We need an IGBT power module for 11 kW motor drives on 400 V mains. One package holds the mains rectifier, brake chopper, three-phase inverter and a temperature sensor. Our drive customers now wire up separate devices, which takes too much room and labour. Think 25 A rms to the motor with 50 A peaks, and up to 800 V on the DC link when the motor brakes. Plan for 200,000 a year at a factory cost under 40 euros, chips included.

It has to drop into the usual 17 mm module place: outline 122 x 62 mm within 0.5, four M5 screws on 110 x 50 mm, tightened to as much as 6 N m. The sink is greased, flat within 0.05 mm, and keeps our underside at 90 °C or less; chips must stay below 125 °C. The 1.6 mm control board sits 17 mm above the sink on four 2.5 x 10 self-tapping screws, at 94.5 x 57.5 mm. It has 1.6 mm holes for solder pins at a 3.81 mm pitch, in opposite rows 58.4 and 118.1 mm apart. You pick the pin map, and the board people will follow it. They want at least 1 mm of pin through the board. Keep the whole thing under 350 g.

For safety, the circuit must hold 2.5 kV to the sink for a minute. Outside, leave at least 6 mm through air and 8 mm along surfaces from any pin to the sink or its screws, and between pins of different circuits. Plastics must be UL 94 V-0. We're a stamping and moulding shop with a clean room for electronics. We can't etch copper, and there's nobody to place small parts by hand, so whatever goes inside has to suit jigs and machines. We buy the chips.

**Design reasoning**

**What the drive asks of the module**

Rectified 400 V mains gives 400 × 1.414 = 566 V, and braking lifts it to 800 V. I choose 1200 V, 50 A switches and fast diodes, and 1600 V rectifier diodes. The circuit needs seven IGBTs, seven fast diodes, six rectifier diodes and a thermistor. At full load the inverter and rectifier lose 6 × (28 + 6) + 6 × 8 = 252 W.

An M5 screw at 6 N m pulls 6 / (0.2 × 0.005) = 6,000 N.

**1. A copper base between the ceramics and the sink**

Ceramics pressed straight onto the sink would save most of the mass. But the screws are 110 mm apart, so a plastic housing would have to press on the middle of the ceramics for years, and it would creep. A solid base carries the screws itself.

An aluminium base is lighter, but it shrinks about 16 ppm/K more than alumina, against 10 for copper, and strains the solder more. I take copper, 121.5 x 61.5 x 3 mm, about 186 g. The module comes to 300 g; a 4 mm base adds 62 g and breaks the 350 g limit.

Soldering pulls the base hollow on its sink side. It is therefore pressed convex to a 5 m radius first: 110² / (8 × 5000) = 0.30 mm between the screws. I expect soldering to take back about 0.2 mm, and the screws to flatten the rest.

**2. Two alumina cards, not one**

One card would be about 107 mm long. Cooling 200 K from the solder's melting point, its ends would slip 53 × 10 ppm × 200 = 0.11 mm against the copper. Two cards of 53.6 x 48 mm halve that. The price is a seam, bridged by wire loops.

Alumina 0.38 mm thick holds about 0.38 × 15 = 5.7 kV. Aluminium nitride would run an IGBT some 8 K cooler but costs several times more, so the 40 euro aim decides for alumina. Both faces carry 0.3 mm copper, so the card stays flat. Copper stops 1 mm from the ceramic's edge, and tracks lie 1 mm apart.

With no sideways spread, the stack under a 7 x 7 mm IGBT gives 1000 × (0.2/120 + 0.1/60 + 0.3/390 + 0.38/24 + 0.3/390 + 0.25/60 + 3/390) / 49 = 0.66 K/W. At 28 W that is 19 K.

**3. Tracks without etching**

Each card's tracks are punched as one foil, held together by small ties across the gaps. The foil is bonded to the ceramic, and then the ties are diced out. Nobody places 21 loose tracks.

**4. Pins held by the housing, not by solder**

Pins soldered upright on the cards would put every push from the board into a solder joint. I mould them into the frame instead. Each has a foot lying flush in a ledge, where wires are bonded to it.

- There are 35 pins of 1.15 x 0.8 mm. Their diagonal is 1.40 mm, for the 1.6 mm hole.
- Pins of one load terminal share a strip 10.2 mm wide. That leaves 11 load terminals and 13 control pins.
- Pins of different circuits are at least three pitches apart: 11.43 − 1.15 = 10.3 mm. Closer neighbours differ at most by the gate or sensor voltage.
- Tips stand at 20.5 mm, 1.9 mm through the board.

**5. Wires sized by heat**

Load wires are 0.4 mm aluminium (0.126 mm²), four to a chip and three on the brake diode. At 50 A each of four carries 12.5 A, which warms the middle of a 6.3 mm loop by about 7 K and of a 12.5 mm loop by about 27 K. A terminal foot lies on plastic and cools poorly, so it gets ten wires at 5 A each. The pitch is 0.9 mm. Control wires are 0.3 mm. Legs V and W are moved 2.1 mm away from the seam to make room for its links.

**6. Screw load through metal**

PBT under a 6,000 N screw would creep and the joint would go slack. A brass bush in each ear carries the force to the base. Its collar bears on 36 mm² of copper, 6000 / 36 = 166 MPa, and its waist sees 6000 / 26.5 = 226 MPa. The bush's tail, flared under the base, also holds the frame down.

**7. Gel, air, then lid**

Hard potting would tear at the wires as it expands, so silicone gel covers the circuit up to 8.5 mm. The highest loop reaches 7.4 mm. Gel up to 5.5 mm deep swells about 0.55 mm over 100 K, and the lid's underside is 1.0 mm above it. A silicone bead between frame and base keeps the liquid gel in.

**Making**

- Base: progressive die, pressed convex, holes drilled and countersunk, nickel plated. Eight pushed-up spacers set 0.25 mm of solder.
- Frame: PBT-GF30 V0, moulded round bushes and terminals, 0.6° draft.
- Lid: PBT-GF30 V0, centrally gated, floor 1.5 mm.
- Pins and terminals: CuCr1Zr, stamped and plated on a carrier, bend radius one thickness.
- Bushes: brass, cold headed, waist rolled, nickel plated.
- Ceramics: tape cast, fired oversize, edges ground.
- Copper foils: blanked, with rounded corners.
- Wires: looped and bonded from the spool.
- Bought: chips, thermistor, solder preforms.

**Assembly**

1. Bond foils to both faces of each ceramic; dice out the ties.
2. Solder chips, thermistor, cards and base in one vacuum pass, in a jig. This comes before any plastic, since PBT would not survive it.
3. Mould the frame round its inserts and lay the bead.
4. Lower the frame onto the base, flare the bushes and cure the bead.
5. Bond 220 wires, low loops first.
6. Pour, degas and cure the gel.
7. Glue on the lid, then test.

**Check against the brief**

- Outline: met, 122 x 62.2 mm over the bosses, within 0.5 mm of 122 x 62.
- M5 and board screw patterns, pin rows, board height: met, drawn at 110 x 50, 94.5 x 57.5, 58.4 and 118.1, and 17 mm.
- M5 screws at 6 N m: carried by metal alone, at 226 MPa in the brass and 166 MPa on the copper. Half hard, they yield at about 360 and 250 MPa, so both must be specified so; the base's hardness after soldering and the clamping after years of heat are to be tested.
- Pin through the board: met, 1.9 mm against 1 mm.
- Mass: met, 300 g against 350 g.
- 25 A rms, 50 A peaks, 800 V: within the chips' ratings of 50 A and 1200 V; current sharing and the voltage peak at turn-off to be tested.
- Chips below 125 °C: 90 + 19 = 109 °C estimated, to be tested.
- 2.5 kV for a minute: 5.7 kV estimated for the ceramic; each module to be tested.
- Air, at least 6 mm: met, 6.7 mm from the nearest pin to a 10 mm washer, even straight through the wall; over 12 mm to the base, 10.3 mm between circuits.
- Surface, at least 8 mm: met, about 13 mm to that washer (5.5 along the rim, 8 down the pocket), over 12 mm to the base, 10.3 mm between circuits.
- V-0: the grade is V-0, but its UL listing must be checked down to the bosses' 0.9 mm walls.
- Cost: not costed. Alumina, punched foil and moulded-in terminals serve it; chips, parts and labour must be priced against the 40 euros before release.
- 200,000 a year: not shown. That is 44 million wires, for which the number of bonders has to be worked out.

Weak spots that remain:

- Each motor phase leaves by one pin. Its 7 mm up to the board is about 0.17 mΩ, or 0.1 W at 25 A rms.
- The three low switches share one control emitter pin, so the drive should hold their gates off at −5 V or lower. The drive's designers have yet to confirm this.
- The board screws must stay unearthed: a mains pin is only about 4 mm from a screw head. This is open until the board people agree; if they can't, the pins next to the bosses must move inward.
- Pins bend easily sideways, so modules travel in trays.
- The press die for the bow needs trimming after the first soldered samples.

design.py (build123d, millimetres) builds the pieces and their assembly, and ends with product, the parts list, where each made piece names the folder of its shop programs. Its other words: joins: how the copies of a body hold; order: each copy with the way it comes from, and how far; stands: false if it is held, hung or bolted down; mounted: what a wall, door or bench holds; set: formed after fitting; part_of: the larger machine; in_place: wound, tied or threaded where it sits; yearly: how many are made in a year; spec: the ratings, loads, sizes and flows of such a product; tools: tool points with their payload.

FILE: design.py
"""Power integrated module, 1200 V 50 A: mains rectifier, brake chopper, three-phase IGBT inverter and thermistor."""
from functools import cache
from math import atan2, degrees, hypot, radians, tan

from build123d import *


# Face to the heat sink: module 17, four M5 screws
LENGTH, WIDTH, HEIGHT = 122, 62, 17
HOLE_D, HOLE_GRID = 5.5, (110, 50, 2, 2)

# Baseplate
BASE_L, BASE_W, BASE_T, BASE_R = 121.5, 61.5, 3, 0.8
NOTCH_L, NOTCH_W, NOTCH_DEEP = 87, 28, 1.75
BASE_HOLE, COUNTERSINK = 6.8, 8
BOW_R = 5000  # pre-bow toward the heat sink, 0.3 between the screws; soldering takes back 0.2 of it
SPACER_D, SPACER_GRID = 2.5, (46, 27, 2, 2)  # under each substrate

# Bush
FLANGE_D, BUSH_TOP = 8.8, 6.5
FLANGE_T, WAIST_D, COLLAR_D, COLLAR_T, SPIGOT_D, FLARE, FLARE_Z = 1, 8, 9.6, 1.2, 6.4, 0.5, 0.3
TAIL_Z = FLARE_Z - 2 * FLARE ** 2 / (HOLE_D + SPIGOT_D)  # the straight tail holds as much metal as the flare

# Pins to the circuit board: places in pitches along each row
PITCH, ROW_X, ROW_Y = 3.81, 59.05, 29.2
NEAR = [pair + k for pair in range(-10, 11, 4) for k in (-0.5, 0.5)]
FAR = [-8, -7, -6, -2, -1, 0, 4, 5, 6, 10, 11]
END = [-3.5, -2.5, -1.5, 1.5, 2.5, 3.5]
PIN_W, PIN_T, PIN_TOP, TIP_W, TIP_L = 1.15, 0.8, 20.5, 0.7, 0.6
FOOT_Z, FOOT_TO, SHOULDER_Z, BEND_R, PUNCH_R, CONTROL_W, POWER_W = 5, 5, 10, 0.8, 0.3, 2.6, 10.2
# The pins of one load terminal stand on one strip: its width, and their places on it in pitches
TERMINALS = {"Pin": (CONTROL_W, [0]), "Motor terminal": (POWER_W, [-1]), "Twin terminal": (POWER_W, [-0.5, 0.5]),
             "Minus terminal": (POWER_W, [0, 1]), "Triple terminal": (POWER_W, [-1, 0, 1])}

# Frame
DRAFT, WALL, CORNER_R, ROOT_R, PLAY = 0.6, 1.4, 0.8, 0.4, 0.3
SKIRT_Z, EAR_Z, RIM_Z = 1.6, 6.3, 15.5
POCKET_X, POCKET_Y, POCKET_R = 49.5, 19.5, 5
BOSS_X, BOSS_Y, BOSS_D, RELIEF_D, RELIEF_Z = 47.25, 28.75, 4.7, 6.4, 14.5
PILOT_D, PILOT_DEEP, LEAD_D, LEAD_DEEP, CORE_DEEP = 2.2, 9, 2.6, 1.5, 3.5  # for 2.5 x 10 self-tapping screws
LEDGE_Z, LEDGE_REACH, SEAT_Z, SEAT_REACH, LOW_WALL = FOOT_Z + PIN_T, 4.5, 11, 1.5, 2.2
BEAD_IN, BEAD_W, BEAD_T = 0.5, 1.1, 0.5
GEL_Z = 8.5

# Lid
LID_T, FLOOR_Z, STEP_Z, STEP_W, STEP_SLOPE = 1.5, 11, 12.5, 1.6, 25
TRAY_X, TRAY_Y, TRAY_WALL, BLOCK_X, BLOCK_Y, BLOCK_WALL = 56.5, 27.2, 3.4, 42, 23, 2.2
LENS_D, LENS_H, LENS_BLEND, WELL_D, WELL_DEEP, BUTTON_D = 34, 0.3, 1, 12, 0.5, 6.5
PIP_AT, PIP_D, PIP_H = (39, -19), 2.4, 0.4

# Substrates: alumina between two copper foils
CERAMIC_L, CERAMIC_W, CERAMIC_T, CERAMIC_CORNER, CERAMIC_X = 53.6, 48, 0.38, 10, 27
FOIL_T, FOIL_R, MARGIN, BASE_SOLDER_T, CHIP_SOLDER_T = 0.3, 0.3, 1, 0.25, 0.1
CERAMIC_Z = BASE_T + BASE_SOLDER_T + FOIL_T
TRACK_Z = CERAMIC_Z + CERAMIC_T
COPPER_Z = TRACK_Z + FOIL_T
# The legs V and W stand off their terminals, to leave room for the links over the seam
LEG_SHIFT = {"U": 0, "V": -2.1, "W": 2.1}
LEGS = [k * PITCH + shift for k, shift in zip((-9, -3, 3), LEG_SHIFT.values())]
MAINS = [k * PITCH for k in (2, 6, 10)]

# Tracks, 1 apart and 2 from the thermistor's
TRACKS = {
    "Plus bus": [(-1.2, 15), (-1.2, 23), (-43.3, 23), (-52.8, 13.5), (-52.8, 4), (-44.3, 4), (-44.3, 15)],
    "Minus bus": [(-1.2, -2), (-1.2, 3), (-52.8, 3), (-52.8, -13.5), (-51.8, -14.5), (-48, -14.5), (-48, -8), (-49.5, -6.5), (-49.5, -2)],
    "Plus pad": [(1.2, 15), (24, 15), (24, 23), (1.2, 23)],
    "Minus pad": [(1.2, -2), (8.4, -2), (10.4, 0), (24, 0), (24, 3), (1.2, 3)],
    "Motor pad": [(-9, 4), (9, 4), (9, 14), (-9, 14)],
    "Brake pad": [(-43.7, -3), (-48.5, -3), (-48.5, -6), (-47, -7.5), (-47, -19.3), (-43.3, -23), (-27.2, -23), (-27.2, -9), (-43.7, -9)],
    "Emitter track": [(-1.2, -3), (-42.7, -3), (-42.7, -5), (-17, -5), (-17, -23), (-8.1, -23), (-8.1, -5), (-1.2, -5)],
    "Emitter pad": [(1.2, -5), (8.4, -5), (8.4, -3), (1.2, -3)],
    "U gate track": [(-23.4, -6), (-42.7, -6), (-42.7, -8), (-26.2, -8), (-26.2, -23), (-23.4, -23)],
    "V gate track": [(-18, -6), (-22.4, -6), (-22.4, -23), (-18, -23)],
    "W gate track": [(-1.2, -6), (-7.1, -6), (-7.1, -23), (-1.2, -23)],
    "W gate pad": [(1.2, -8), (9.8, -8), (9.8, -6), (1.2, -6)],
    "Mains pad": [(-5, -23), (5.2, -23), (9.2, -19), (9.2, -13.5), (-5, -13.5)],
    "Rectifier plus": [(10.8, -8), (48.5, -8), (48.5, -2), (52.8, -2), (52.8, 13.5), (51.3, 15), (25, 15), (25, -1), (10.8, -1)],
    "Rectifier minus": [(2.6, -12.5), (48.5, -12.5), (48.5, -15), (51.3, -15), (52.8, -13.5), (52.8, -3), (49.5, -3), (49.5, -9), (2.6, -9)],
    "Outer sense track": [(26, 20.5), (39.5, 20.5), (39.5, 23), (26, 23)],
    "Inner sense track": [(26, 17), (43.3, 17), (43.3, 23), (40.5, 23), (40.5, 19.5), (26, 19.5)],
}
# Each substrate's tracks are bonded as one foil, tied across the gaps at these places and parted afterwards; punched instead of etched
TIES = [*[(x, y) for x in LEGS for y in (3.5, 14.5)], *[(x + side, -13) for x in MAINS for side in (-3, 7)],
        *[(x, -2.5) for x in (-38, -5, 5)], *[(x, -5.5) for x in (-38, -20, -5, 5)], *[(x, -8.5) for x in (-38, 6, 16, 44)],
        *[(x, -19) for x in (-26.7, -22.9, -17.5, -7.6)], (-48.5, 3.5), (-47.5, -12.5), (18, -0.5), (23.8, 9), (25, 21.7), (35, 16), (35, 20)]

# Chips and their places
CHIPS = {"IGBT": (7, 7), "Freewheel diode": (6.3, 4.5), "Rectifier diode": (6, 6)}
THERMISTOR = (1.6, 3.2, 1)
CHIP_T, METAL_T, GUARD, GATE_AT, GATE_PAD, SENSE_AT = 0.2, 0.02, 0.5, 2.3, 1.4, 1.4
HIGH_X, HIGH_Y, LOW_X, LOW_Y = 6.5, 19, 5, 8
UPPER_AT, LOWER_Y = (6.8, -4.5), -17
BRAKE_AT, BRAKE_DIODE_AT, BRAKE_HEADING, THERMISTOR_AT = (-43, -13), (-47.1, 8), -85, (27.5, 20)

# Bond wires: heavy ones for the load, at a pitch that clears a wedge 1 wide, and fine ones for control
HEAVY, FINE, WIRE_PITCH, WIRE_SLOPE, SQUASH = 0.4, 0.3, 0.9, 50, 0.02
WIRE_R, TAIL, HEEL = 1.5, 1.25, 1.75  # in wire diameters
BOND_AT, TERMINAL_WIRES, CHIP_WIRES, BRAKE_DIODE_WIRES, LINK_WIRES = 3.3, 10, 4, 3, 5
PLUS_LINK_Y, MINUS_LINK_Y, EMITTER_Y, GATE_Y, LINK_SPAN, PIN_SPAN = 19, 0.5, -4, -7, 5, 4.6
PIN_FALL, CHIP_FALL = LEDGE_Z - COPPER_Z, CHIP_SOLDER_T + CHIP_T
# From a gate pin's weld to the gate pad: along the row, and inward
HIGH_GATE_RUN = {leg: (3 * PITCH - shift - HIGH_X - GATE_AT, ROW_Y - BOND_AT - HIGH_Y - GATE_AT) for leg, shift in LEG_SHIFT.items()}
BRAKE_GATE_RUN = (END[0] * PITCH - BRAKE_AT[1] + GATE_AT, ROW_X - BOND_AT + BRAKE_AT[0] - GATE_AT)
# Diameter, span from weld to weld, fall between them and loop height
WIRES = {
    "Link bond": (HEAVY, LINK_SPAN, 0, 1),
    "Chip bond": (HEAVY, 6.3, CHIP_FALL, 1.4),
    "Long chip bond": (HEAVY, 12.5, CHIP_FALL, 1.8),
    "Pin bond": (HEAVY, PIN_SPAN, PIN_FALL, 0.7),
    "Control link bond": (FINE, LINK_SPAN, 0, 1),
    "Control pin bond": (FINE, PIN_SPAN, PIN_FALL, 0.7),
    "Low gate bond": (FINE, LOW_Y - GATE_AT - GATE_Y, CHIP_FALL, 1.6),
    **{f"High gate bond {leg}": (FINE, hypot(*run), PIN_FALL - CHIP_FALL, 0.7) for leg, run in HIGH_GATE_RUN.items()},
    "Brake gate bond": (FINE, hypot(*BRAKE_GATE_RUN), PIN_FALL - CHIP_FALL, 0.7),
    "Motor bond": (HEAVY, 13.4, PIN_FALL, 1.2),
}


def corners(x, y):
    """Four places, mirrored about both axes."""
    return GridLocations(2 * x, 2 * y, 2, 2)


def plan(x, y, wall, block=None):
    """A rectangle out to x, y that keeps a wall's distance from the screw pockets, and stays out of the bosses' corners."""
    with BuildSketch(mode=Mode.PRIVATE) as outline:
        Rectangle(2 * x, 2 * y)
        with corners(POCKET_X + WIDTH / 2, POCKET_Y + WIDTH / 2):
            RectangleRounded(WIDTH + 2 * wall, WIDTH + 2 * wall, POCKET_R + wall, mode=Mode.SUBTRACT)
        if block:
            with corners(block[0] + WIDTH / 2, block[1] + WIDTH / 2):
                Rectangle(WIDTH, WIDTH, mode=Mode.SUBTRACT)
    return outline.sketch


def prism(outline, low, high, lean=0):
    """The outline from height low to high; its sides lean inward by so many degrees."""
    floor = Plane.XY.offset(low)
    with BuildPart(mode=Mode.PRIVATE) as body:
        extrude(floor * outline, high - low, dir=(0, 0, 1))
        if lean:
            draft(body.faces() - body.faces().filter_by(Plane.XY), floor, lean)
    return body.part


def inside_pins(reach, wall):
    """The plan that lies so far inside the rows of pins, with square corners round the bosses."""
    out = BLOCK_WALL + PLAY + WALL - wall
    return plan(ROW_X - reach, ROW_Y - reach, wall, (BLOCK_X + out, BLOCK_Y + out))


CARDS = [Rot(Z=turn) * Pos(X=CERAMIC_X) for turn in (180, 0)]
SPACERS = [card * spot for card in CARDS for spot in GridLocations(*SPACER_GRID)]


def make_baseplate():
    # Pressed convex to BOW_R; drawn flat, as the four screws pull it onto the heat sink
    with BuildPart() as base:
        with BuildSketch() as outline:
            Rectangle(BASE_L, BASE_W)
            with GridLocations(0, BASE_W, 1, 2):
                Rectangle(NOTCH_L, 2 * NOTCH_DEEP, mode=Mode.SUBTRACT)
            with GridLocations(BASE_L, 0, 2, 1):
                Rectangle(2 * NOTCH_DEEP, NOTCH_W, mode=Mode.SUBTRACT)
            fillet(outline.vertices(), BASE_R)
        extrude(amount=BASE_T)
        with Locations(Rot(X=180)), GridLocations(*HOLE_GRID):
            CounterSinkHole(BASE_HOLE / 2, COUNTERSINK / 2, counter_sink_angle=90)
        # Spacers, pushed up from below, keep the solder under the substrates even
        for z, mode in [(BASE_T, Mode.ADD), (0, Mode.SUBTRACT)]:
            with Locations((0, 0, z + BASE_SOLDER_T / 2)), Locations(*SPACERS):
                Cylinder(SPACER_D / 2, BASE_SOLDER_T, mode=mode)
    return base.part


def make_adhesive_bead():
    # Seals the frame to the baseplate, inside the bushes
    with BuildPart(mode=Mode.PRIVATE) as bead:
        with BuildSketch():
            add(inside_pins(LEDGE_REACH - BEAD_IN - BEAD_W, LOW_WALL - BEAD_IN - BEAD_W))
            add(inside_pins(LEDGE_REACH - BEAD_IN, LOW_WALL - BEAD_IN), mode=Mode.SUBTRACT)
        extrude(amount=BEAD_T)
    return bead.part


def window():
    """The room under the bonding ledge, in which the substrates lie."""
    return prism(inside_pins(LEDGE_REACH, LOW_WALL), LEDGE_Z, BASE_T, DRAFT)


def frame_body():
    """The whole frame, but without the room that its inserts take."""
    with BuildPart() as frame:
        # Walls, cut down to ears at the screw pockets
        with BuildSketch(Plane.XY.offset(BASE_T)):
            RectangleRounded(LENGTH, WIDTH, CORNER_R)
        extrude(amount=RIM_Z - BASE_T, taper=DRAFT)
        with BuildSketch(mode=Mode.PRIVATE) as pockets:
            Rectangle(LENGTH + 2, WIDTH + 2)
            add(plan(LENGTH, WIDTH, 0, (BOSS_X, BOSS_Y)), mode=Mode.SUBTRACT)
        add([prism(pocket, EAR_Z, RIM_Z, -DRAFT) for pocket in pockets.faces()], mode=Mode.SUBTRACT)
        uprights = frame.edges().filter_by_position(Axis.Z, EAR_Z + WALL, RIM_Z - WALL)
        fillet(uprights.filter_by(lambda edge: abs(edge.center().X) > ROW_X), CORNER_R)
        # Skirts that hang into the baseplate's notches
        with BuildSketch(Plane.XY.offset(SKIRT_Z)):
            Rectangle(NOTCH_L - 2 * BASE_R, WIDTH)
            Rectangle(LENGTH, NOTCH_W - 2 * BASE_R)
            Rectangle(BASE_L - 2 * (NOTCH_DEEP - PLAY), BASE_W - 2 * (NOTCH_DEEP - PLAY), mode=Mode.SUBTRACT)
        extrude(amount=BASE_T - SKIRT_Z)
        # Room for the lid, room for the gel inside the lid's seat, and the window under the bonding ledge
        add(prism(inside_pins(0, WALL), SEAT_Z, RIM_Z, -DRAFT), mode=Mode.SUBTRACT)
        add(prism(plan(ROW_X, ROW_Y, WALL), SEAT_Z, RIM_Z, -DRAFT).split(Plane.XY.offset(RELIEF_Z)), mode=Mode.SUBTRACT)
        add(prism(inside_pins(SEAT_REACH, LOW_WALL), LEDGE_Z, SEAT_Z, -DRAFT), mode=Mode.SUBTRACT)
        add(window(), mode=Mode.SUBTRACT)
        # Bosses for the circuit board; a relief parts their tops from the rim
        with BuildSketch(Plane.XY.offset(RELIEF_Z)):
            with corners(BOSS_X, BOSS_Y):
                Circle(RELIEF_D / 2)
        extrude(amount=RIM_Z - RELIEF_Z, mode=Mode.SUBTRACT)
        with Locations((0, 0, (BASE_T + HEIGHT) / 2)), corners(BOSS_X, BOSS_Y):
            Cone(BOSS_D / 2, BOSS_D / 2 - (HEIGHT - BASE_T) * tan(radians(DRAFT)), HEIGHT - BASE_T)
        # Their lead-in and pilot from above, and a core from below
        for z, d, deep in [(HEIGHT, LEAD_D, -LEAD_DEEP), (HEIGHT, PILOT_D, -PILOT_DEEP), (BASE_T, PILOT_D, CORE_DEEP)]:
            with BuildSketch(Plane.XY.offset(z)):
                with corners(BOSS_X, BOSS_Y):
                    Circle(d / 2)
            extrude(amount=deep, taper=DRAFT, mode=Mode.SUBTRACT)
        # Screw holes, and the groove for the adhesive
        with GridLocations(*HOLE_GRID):
            Hole(HOLE_D / 2)
        with Locations((0, 0, BASE_T)):
            add(make_adhesive_bead(), mode=Mode.SUBTRACT)
    return frame.part


def inserts():
    return placed("Bush", make_bush(flared=False)) + [copy for name in TERMINALS for copy in terminals(name)]


@cache
def make_frame():
    # Moulded round the bushes and terminals; each bond foot lies flush in the ledge, held below and at both sides
    with BuildPart() as frame:
        add(frame_body())
        add(inserts(), mode=Mode.SUBTRACT)
    return frame.part


def make_lid():
    """A stepped tray; its rim lies on the frame's seat all round."""
    def tray(inset):
        return plan(TRAY_X - inset, TRAY_Y - inset, TRAY_WALL + inset, (BLOCK_X - inset, BLOCK_Y - inset))

    run = (STEP_Z - FLOOR_Z) * tan(radians(STEP_SLOPE))
    with BuildPart() as lid:
        add(prism(inside_pins(PLAY, WALL + PLAY), SEAT_Z, RIM_Z, -DRAFT))
        add(prism(tray(2 * run), FLOOR_Z - LID_T, SEAT_Z, -STEP_SLOPE))
        recess = prism(tray(0), STEP_Z, RIM_Z, -DRAFT)
        add(recess.fillet(ROOT_R, recess.faces().sort_by(Axis.Z)[0].edges()), mode=Mode.SUBTRACT)
        add(prism(tray(STEP_W + run), FLOOR_Z, STEP_Z, -STEP_SLOPE), mode=Mode.SUBTRACT)
        # A notch for each pin
        with BuildSketch(Plane.XY.offset(SEAT_Z)):
            with Locations(*PINS):
                Rectangle(PIN_W + 2 * PLAY, PIN_T + 2 * PLAY)
        extrude(amount=RIM_Z - SEAT_Z, taper=DRAFT, mode=Mode.SUBTRACT)
        # Flow lens, well and button over the central gate, and a pip near one corner
        with Locations((0, 0, FLOOR_Z + LENS_H / 2)):
            Cone(LENS_D / 2, LENS_D / 2 - LENS_BLEND, LENS_H)
        with Locations((0, 0, FLOOR_Z + LENS_H - WELL_DEEP / 2)):
            Cylinder(WELL_D / 2, WELL_DEEP, mode=Mode.SUBTRACT)
            Cone(BUTTON_D / 2, BUTTON_D / 4, WELL_DEEP)
        with Locations((*PIP_AT, FLOOR_Z + PIP_H / 2)):
            Cone(PIP_D / 2, PIP_D / 2 - PIP_H, PIP_H)
    return lid.part


def make_bush(flared=True):
    # The ear fills its waist; the collar takes the screw's load to the baseplate, under which the tail is flared
    bore, spigot, waist, collar, flange = (d / 2 for d in (HOLE_D, SPIGOT_D, WAIST_D, COLLAR_D, FLANGE_D))
    flare = [(bore, FLARE_Z + FLARE), (bore + FLARE, FLARE_Z), (spigot + FLARE, FLARE_Z), (spigot, FLARE_Z + FLARE)]
    tail = flare if flared else [(bore, TAIL_Z), (spigot, TAIL_Z)]
    with BuildPart() as bush:
        with BuildSketch(Plane.XZ):
            Polygon(*tail, (spigot, BASE_T), (collar, BASE_T), (collar, BASE_T + COLLAR_T), (waist, BASE_T + COLLAR_T),
                    (waist, BUSH_TOP - FLANGE_T), (flange, BUSH_TOP - FLANGE_T), (flange, BUSH_TOP), (bore, BUSH_TOP), align=None)
        revolve(axis=Axis.Z)
    return bush.part


def terminal_outline(name):
    """A terminal's upright, from the bend up its left edge, over shoulder and pins and down again: x, z and corner radius."""
    width, pins = TERMINALS[name]
    bend, shoulder, top = BEND_R + PIN_T, SHOULDER_Z - FOOT_Z, PIN_TOP - FOOT_Z
    flank = [(PIN_W / 2, shoulder, PUNCH_R), (PIN_W / 2, top - TIP_L, 0), (TIP_W / 2, top, 0)]
    crest = [(k * PITCH + side * x, z, r) for k in pins for side in (-1, 1) for x, z, r in flank[::-side]]
    return [(-width / 2, bend, 0), (-width / 2, shoulder, PUNCH_R), *crest, (width / 2, shoulder, PUNCH_R), (width / 2, bend, 0)]


@cache
def make_terminal(name):
    """Upright along z, with its bond foot toward +y."""
    outline = terminal_outline(name)
    with BuildPart() as strip:
        with BuildSketch(Plane.XZ) as upright:
            Polygon(*[(x, z) for x, z, _ in reversed(outline)], align=None)
            fillet([upright.vertices().sort_by_distance((x, z))[0] for x, z, r in outline if r], PUNCH_R)
        extrude(amount=PIN_T / 2, both=True)
        revolve(strip.faces().sort_by(Axis.Z)[0], Axis((0, PIN_T / 2 + BEND_R, PIN_T + BEND_R), (1, 0, 0)), 90)
        extrude(strip.faces().sort_by(Axis.Y)[-1], FOOT_TO - PIN_T / 2 - BEND_R)
    return strip.part


def card(inset, thickness):
    """A layer of a substrate; its two outer corners are cut off to clear the screw pockets."""
    with BuildPart() as layer:
        with BuildSketch() as outline:
            Rectangle(CERAMIC_L, CERAMIC_W)
            chamfer(outline.vertices().group_by(Axis.X)[-1], CERAMIC_CORNER)
            if inset:
                offset(amount=-inset)
                fillet(outline.vertices(), inset)
        extrude(amount=thickness)
    return layer.part


def make_ceramic():
    return card(0, CERAMIC_T)


def make_back_copper():
    return card(MARGIN, FOIL_T)


def make_substrate_solder():
    """As it lies after melting, round the baseplate's spacers."""
    with BuildPart() as solder:
        add(card(MARGIN, BASE_SOLDER_T))
        with GridLocations(*SPACER_GRID):
            Hole(SPACER_D / 2)
    return solder.part


@cache
def make_track(name):
    with BuildPart() as track:
        with BuildSketch() as outline:
            Polygon(*TRACKS[name], align=None)
            fillet(outline.vertices(), FOIL_R)
        extrude(amount=FOIL_T)
    return track.part


def make_chip(name):
    """Solderable collector or cathode below; aluminium emitter and corner gate, or anode, above."""
    length, width = CHIPS[name]
    with BuildPart() as die:
        with BuildSketch():
            Rectangle(length, width)
        extrude(amount=CHIP_T - METAL_T)
        with BuildSketch():
            Rectangle(length - 2 * GUARD, width - 2 * GUARD)
            if name == "IGBT":
                with Locations((GATE_AT, GATE_AT)):
                    Rectangle(GATE_PAD + GUARD, GATE_PAD + GUARD, mode=Mode.SUBTRACT)
                    Rectangle(GATE_PAD, GATE_PAD)
        extrude(amount=CHIP_T)
    return die.part


def make_chip_solder(name):
    with BuildPart() as solder:
        Box(*CHIPS[name], CHIP_SOLDER_T, align=(Align.CENTER, Align.CENTER, Align.MIN))
    return solder.part


def make_thermistor():
    with BuildPart() as thermistor:
        Box(*THERMISTOR, align=(Align.CENTER, Align.CENTER, Align.MIN))
    return thermistor.part


def bond_corners(name):
    """Corners (x, z) of a loop's centre line; the first weld is at the origin."""
    d, span, fall, loop = WIRES[name]
    z, slope, tail, heel = d / 2 - SQUASH, tan(radians(WIRE_SLOPE)), TAIL * d, HEEL * d
    return [(-tail, z), (heel, z), (heel + loop / slope, z + loop), (span - heel - (loop + fall) / slope, z + loop), (span - heel, z - fall), (span + tail, z - fall)]


@cache
def make_bond(name):
    # The welds are drawn round; they spread to 1.5 diameters
    d, points = WIRES[name][0], bond_corners(name)
    with BuildPart() as bond:
        with BuildLine(Plane.XZ):
            FilletPolyline(*points, radius=WIRE_R * d)
        with BuildSketch(Plane.YZ.offset(points[0][0])):
            with Locations((0, points[0][1])):
                Circle(d / 2)
        sweep()
    return bond.part


def make_gel():
    # Poured round the circuit to a level above the loops, with air left under the lid
    inside = {"Substrate solder": card(MARGIN, BASE_SOLDER_T), "Back copper": make_back_copper(), "Ceramic": make_ceramic(), "Thermistor": make_thermistor(),
              **{name: make_chip(name) for name in CHIPS}, **{f"{name} solder": make_chip_solder(name) for name in CHIPS},
              **{name: make_terminal(name) for name in TERMINALS}, **{name: make_track(name) for name in TRACKS}, **{name: make_bond(name) for name in WIRES}}
    with BuildPart() as gel:
        add([window(), prism(inside_pins(SEAT_REACH, LOW_WALL), LEDGE_Z, GEL_Z, -DRAFT)])
        add([copy for name, shape in inside.items() for copy in placed(name, shape)], mode=Mode.SUBTRACT)
    return gel.part


# Pins 1 to 35 round the rim, facing inward: near and far rows from the left, then the left and right ends from the front
PINS = ([Pos(k * PITCH, -ROW_Y) for k in NEAR] + [Pos(k * PITCH, ROW_Y) * Rot(Z=180) for k in FAR]
        + [Pos(side * ROW_X, k * PITCH) * Rot(Z=side * 90) for side in (-1, 1) for k in END])

# The circuit: where each copy lies, and what it is joined to
places, joins = {}, []


def put(piece, place, join, *others):
    """Places the next copy of a piece, joins it to the others, and gives its name."""
    places.setdefault(piece, []).append(place)
    copy = f"{piece}-{len(places[piece])}"
    joins.extend([copy, other, join] for other in others)
    return copy


def mould_in(piece, place):
    copy = put(piece, place, None)
    joins.append(["Frame-1", copy, "overmould"])
    return copy


def wire(piece, start, heading, first, second, count=1, skew=0):
    """A row of loops, bonded at both ends."""
    for step in GridLocations(0, WIRE_PITCH, 1, count):
        put(piece, start * Rot(Z=heading) * step * Rot(Z=skew), "weld", first, second)


def mount(piece, at, on, to, heading, bond="Chip bond", turn=0, aside=(0, 0), count=CHIP_WIRES):
    """A chip soldered on one track, its top wired to another."""
    place = Pos(*at, COPPER_Z) * Rot(Z=turn)
    copy = put(piece, Pos(Z=CHIP_SOLDER_T) * place, "solder", put(f"{piece} solder", place, "solder", on))
    wire(bond, Pos(*at, COPPER_Z + CHIP_FALL) * Pos(*aside), heading, copy, to, count)
    return copy


def terminal(piece, numbers, to, bond=None, run=(0, 1)):
    """The terminal that carries these pins, wired from its foot; run is the wires' way, along the row and inward."""
    middle = sum((PINS[n - 1].position for n in numbers), Vector()) / len(numbers)
    place = Location(middle, PINS[numbers[0] - 1].orientation) * Pos(-PITCH * sum(TERMINALS[piece][1]) / len(numbers), 0, FOOT_Z)
    usual, count = ("Control pin bond", 1) if piece == "Pin" else ("Pin bond", TERMINAL_WIRES)
    wire(bond or usual, place * Pos(0, BOND_AT, PIN_T), 90, mould_in(piece, place), to, count, -degrees(atan2(*run)))


def copies(*pieces):
    return [f"{piece}-{k + 1}" for piece in pieces for k in range(len(places[piece]))]


for place in GridLocations(*HOLE_GRID):
    joins.append([mould_in("Bush", place), "Baseplate-1", "stake"])
put("Adhesive bead", Pos(Z=BASE_T), "glue", "Frame-1", "Baseplate-1")  # the bead is itself the glue, and also films the lands beside its groove
put("Gel", Pos(), "glue", "Frame-1")  # it clings by itself to all that it wets
put("Lid", Pos(), "glue", "Frame-1")  # silicone adhesive on the seat; the air under it breathes past the dry corners

for place in CARDS:
    layer = put("Substrate solder", place * Pos(Z=BASE_T), "solder", "Baseplate-1")
    layer = put("Back copper", place * Pos(Z=BASE_T + BASE_SOLDER_T), "solder", layer)
    put("Ceramic", place * Pos(Z=CERAMIC_Z), "braze", layer)
for name, outline in TRACKS.items():
    for x in {"Motor pad": LEGS, "Mains pad": MAINS}.get(name, [0]):
        put(name, Pos(x, 0, TRACK_Z), "braze", "Ceramic-1" if x + outline[0][0] < 0 else "Ceramic-2")

# Inverter: minus on 25-26, plus on 27-29; motor on 13, 16, 19, each followed by its high switch's control emitter and gate
# Low gates on 3, 4, 6 and their common control emitter on 5; beside each gate wire a like one senses the chip's emitter
for k, (leg, x, plus, minus, emitter, gate) in enumerate(zip(
        "UVW", LEGS, ["Plus bus-1", "Plus bus-1", "Plus pad-1"], ["Minus bus-1", "Minus bus-1", "Minus pad-1"],
        ["Emitter track-1", "Emitter track-1", "Emitter pad-1"], ["U gate track-1", "V gate track-1", "W gate pad-1"])):
    motor = f"Motor pad-{k + 1}"
    high = mount("IGBT", (x + HIGH_X, HIGH_Y), plus, motor, -90)
    low = mount("IGBT", (x - LOW_X, LOW_Y), motor, minus, -90, turn=180, aside=(WIRE_PITCH, 0))
    mount("Freewheel diode", (x - HIGH_X, HIGH_Y), plus, motor, -90)
    mount("Freewheel diode", (x + LOW_X, LOW_Y), motor, minus, -90)
    low_top = Pos(x - LOW_X, LOW_Y, COPPER_Z + CHIP_FALL)
    wire("Low gate bond", low_top * Pos(-GATE_AT, -GATE_AT), -90, low, gate)
    wire("Low gate bond", low_top * Pos(-SENSE_AT, EMITTER_Y - GATE_Y - GATE_AT), -90, low, emitter)
    terminal("Motor terminal", [13 + 3 * k], motor, "Motor bond", (-LEG_SHIFT[leg], WIRES["Motor bond"][1]))
    for n in (14, 15):
        terminal("Pin", [n + 3 * k], high, f"High gate bond {leg}", HIGH_GATE_RUN[leg])
for n, track in enumerate(["U gate track-1", "V gate track-1", "Emitter track-1", "W gate track-1"], 3):
    terminal("Pin", [n], track)
terminal("Minus terminal", [25, 26], "Minus bus-1")
terminal("Triple terminal", [27, 28, 29], "Plus bus-1")
seam = Pos(-LINK_SPAN / 2, 0, COPPER_Z)
wire("Link bond", seam * Pos(Y=PLUS_LINK_Y), 0, "Plus bus-1", "Plus pad-1", LINK_WIRES)
wire("Link bond", seam * Pos(Y=MINUS_LINK_Y), 0, "Minus bus-1", "Minus pad-1", LINK_WIRES)
wire("Control link bond", seam * Pos(Y=EMITTER_Y), 0, "Emitter track-1", "Emitter pad-1")
wire("Control link bond", seam * Pos(Y=GATE_Y), 0, "W gate track-1", "W gate pad-1")

# Brake chopper: resistor on pins 1-2; gate on 24, beside the minus terminal at which its emitter wires land
brake = mount("IGBT", BRAKE_AT, "Brake pad-1", "Minus bus-1", 180, turn=180, aside=(0, WIRE_PITCH))
mount("Freewheel diode", BRAKE_DIODE_AT, "Plus bus-1", "Brake pad-1", BRAKE_HEADING, "Long chip bond", turn=90, count=BRAKE_DIODE_WIRES)
terminal("Twin terminal", [1, 2], "Brake pad-1")
terminal("Pin", [24], brake, "Brake gate bond", BRAKE_GATE_RUN)

# Rectifier: mains on pins 7-8, 9-10, 11-12; minus on 30-32, plus on 33-35
for k, x in enumerate(MAINS):
    phase = f"Mains pad-{k + 1}"
    mount("Rectifier diode", (x + UPPER_AT[0], UPPER_AT[1]), "Rectifier plus-1", phase, -90, "Long chip bond")
    mount("Rectifier diode", (x, LOWER_Y), phase, "Rectifier minus-1", 90)
    terminal("Twin terminal", [7 + 2 * k, 8 + 2 * k], phase)
terminal("Triple terminal", [30, 31, 32], "Rectifier minus-1")
terminal("Triple terminal", [33, 34, 35], "Rectifier plus-1")

# Thermistor on pins 22 and 23
put("Thermistor", Pos(*THERMISTOR_AT, COPPER_Z), "solder", "Outer sense track-1", "Inner sense track-1")
terminal("Pin", [22], "Outer sense track-1")
terminal("Pin", [23], "Inner sense track-1")


def placed(piece, shape):
    return [place * shape for place in places[piece]]


def terminals(name):
    return placed(name, make_terminal(name))


def tracks(name):
    return placed(name, make_track(name))


def chips(name):
    return placed(name, make_chip(name))


def solders(name):
    return placed(f"{name} solder", make_chip_solder(name))


def bonds(name):
    return placed(name, make_bond(name))


if __name__ == "__main__":
    assembly = Compound(children=[
        Pos() * make_baseplate(),  # Baseplate-1
        Pos() * make_frame(),  # Frame-1
        *placed("Lid", make_lid()),  # Lid
        *placed("Adhesive bead", make_adhesive_bead()),  # Adhesive bead
        *placed("Gel", make_gel()),  # Gel
        *placed("Bush", make_bush()),  # Bush
        *terminals("Pin"),  # Pin
        *terminals("Motor terminal"),  # Motor terminal
        *terminals("Twin terminal"),  # Twin terminal
        *terminals("Minus terminal"),  # Minus terminal
        *terminals("Triple terminal"),  # Triple terminal
        *placed("Substrate solder", make_substrate_solder()),  # Substrate solder
        *placed("Back copper", make_back_copper()),  # Back copper
        *placed("Ceramic", make_ceramic()),  # Ceramic
        *tracks("Plus bus"),  # Plus bus
        *tracks("Minus bus"),  # Minus bus
        *tracks("Plus pad"),  # Plus pad
        *tracks("Minus pad"),  # Minus pad
        *tracks("Motor pad"),  # Motor pad
        *tracks("Brake pad"),  # Brake pad
        *tracks("Emitter track"),  # Emitter track
        *tracks("Emitter pad"),  # Emitter pad
        *tracks("U gate track"),  # U gate track
        *tracks("V gate track"),  # V gate track
        *tracks("W gate track"),  # W gate track
        *tracks("W gate pad"),  # W gate pad
        *tracks("Mains pad"),  # Mains pad
        *tracks("Rectifier plus"),  # Rectifier plus
        *tracks("Rectifier minus"),  # Rectifier minus
        *tracks("Outer sense track"),  # Outer sense track
        *tracks("Inner sense track"),  # Inner sense track
        *solders("IGBT"),  # IGBT solder
        *solders("Freewheel diode"),  # Freewheel diode solder
        *solders("Rectifier diode"),  # Rectifier diode solder
        *chips("IGBT"),  # IGBT
        *chips("Freewheel diode"),  # Freewheel diode
        *chips("Rectifier diode"),  # Rectifier diode
        *placed("Thermistor", make_thermistor()),  # Thermistor
        *bonds("Link bond"),  # Link bond
        *bonds("Chip bond"),  # Chip bond
        *bonds("Long chip bond"),  # Long chip bond
        *bonds("Pin bond"),  # Pin bond
        *bonds("Motor bond"),  # Motor bond
        *bonds("Control link bond"),  # Control link bond
        *bonds("Control pin bond"),  # Control pin bond
        *bonds("Low gate bond"),  # Low gate bond
        *bonds("High gate bond U"),  # High gate bond U
        *bonds("High gate bond V"),  # High gate bond V
        *bonds("High gate bond W"),  # High gate bond W
        *bonds("Brake gate bond"),  # Brake gate bond
    ])


def made(names, material, finish):
    return {name: {"folder": name.lower().replace(" ", "_"), "material": material, "finish": finish} for name in names}


def preform(length, width, thickness):
    return {"bought": f"solder preform SnAg3Cu0.5, {length:g} x {width:g} x {thickness:g}", "material": "tin solder", "finish": "tin",
            "grams": round(length * width * thickness * 0.0074, 3)}


def lower(names):
    return {"put": names, "from": [0, 0, 1], "travel": 25}


def substrate(n):
    top = [track for track, under, _ in joins if under == f"Ceramic-{n}"]
    return {"group": f"substrate {n}", "steps": [{"put": [f"Back copper-{n}"]}, lower([f"Ceramic-{n}"]), lower(top)]}


product = {
    "name": "PIM IGBT power module, 1200 V 50 A",
    "yearly": 200000,
    "pieces": {
        **made(["Baseplate"], "copper OFHC", "nickel"),
        **made(["Frame"], "PBT-GF30 V0", "#f0f0f4 plastic"),
        **made(["Lid"], "PBT-GF30 V0", "#cfcfd6 plastic"),
        **made(["Adhesive bead"], "silicone", "grey rubber"),
        **made(["Gel"], "silicone gel", "clear"),
        "Bush": {"folder": "bush", "material": "brass C260", "finish": "nickel", "set": True},
        **made(TERMINALS, "copper CuCr1Zr", "tin"),  # the bond foot stays nickel
        **made(["Ceramic"], "ceramic Al2O3", "white ceramic"),
        **made(["Back copper", *TRACKS], "copper OFHC", "copper"),
        **made(WIRES, "aluminium 1350", "aluminium"),
        "Substrate solder": preform(CERAMIC_L - 2 * MARGIN, CERAMIC_W - 2 * MARGIN, BASE_SOLDER_T),
        **{f"{name} solder": preform(*size, CHIP_SOLDER_T) for name, size in CHIPS.items()},
        "IGBT": {"bought": "IGBT chip 1200 V 50 A, 28 W loss, aluminium top, solderable back", "material": "aluminium-metallised silicon", "finish": "aluminium", "grams": 0.023},
        "Freewheel diode": {"bought": "fast diode chip 1200 V 50 A, 6 W loss, aluminium top, solderable back", "material": "aluminium-metallised silicon", "finish": "aluminium", "grams": 0.014},
        "Rectifier diode": {"bought": "rectifier diode chip 1600 V 50 A, 8 W loss, aluminium top, solderable back", "material": "aluminium-metallised silicon", "finish": "aluminium", "grams": 0.017},
        "Thermistor": {"bought": "NTC thermistor chip 1206, 5 kohm, B 3375 K", "material": "ceramic", "finish": "black", "grams": 0.02},
    },
    "joins": joins,
    "order": [
        substrate(1), substrate(2),
        # Substrates and chips are soldered in one pass under vacuum, in a jig that is pinned in the four holes, before any plastic is fitted
        {"put": ["Baseplate-1"]}, lower(copies("Substrate solder")), lower(["@substrate 1"]), lower(["@substrate 2"]),
        lower(copies(*[f"{name} solder" for name in CHIPS])), lower(copies(*CHIPS, "Thermistor")),
        {"group": "housing", "steps": [{"put": copies("Bush", *TERMINALS)}, lower(["Frame-1"]),  # moulded round them
                                       {"put": ["Adhesive bead-1"], "in_place": "poured"}]},
        lower(["@housing"]),  # only now are the bushes flared, against an anvil on their heads, and the bead cured
        # The bonder feeds each loop from its spool, welds, forms and cuts it in place; the low loops come first
        *[{"put": copies(name), "in_place": "bonded"} for name in WIRES],
        {"put": ["Gel-1"], "in_place": "poured"},
        lower(["Lid-1"]),
    ],
    "stands": False, "mounted": ["Baseplate-1"],  # bolted to the drive's heat sink, which earths it
    "part_of": "motor drive",
    "spec": {"mates": [["Baseplate-1", "module 17"]], "size": [LENGTH, WIDTH, PIN_TOP], "grams": 300,
             "loads": [{"on": "Bush-1", "newtons": 6000, "way": [0, 0, -1]}],  # an M5 screw at 6 N m
             "swap": {"pull": [0, 0, 1], "grip": "Frame-1", "live": False, "tools": True},
             # volts: blocking, for 400 V mains; amps: each switch; ka: what pins, wires and tracks bear for the 10 microseconds
             # until the drive turns the gates off; the IGBTs themselves hold a short circuit to about 0.2
             "volts": 1200, "amps": 50, "hz": 50, "ka": 0.5, "watts_lost": 250, "cooling": "baseplate on a heat sink", "ip": 0},
}
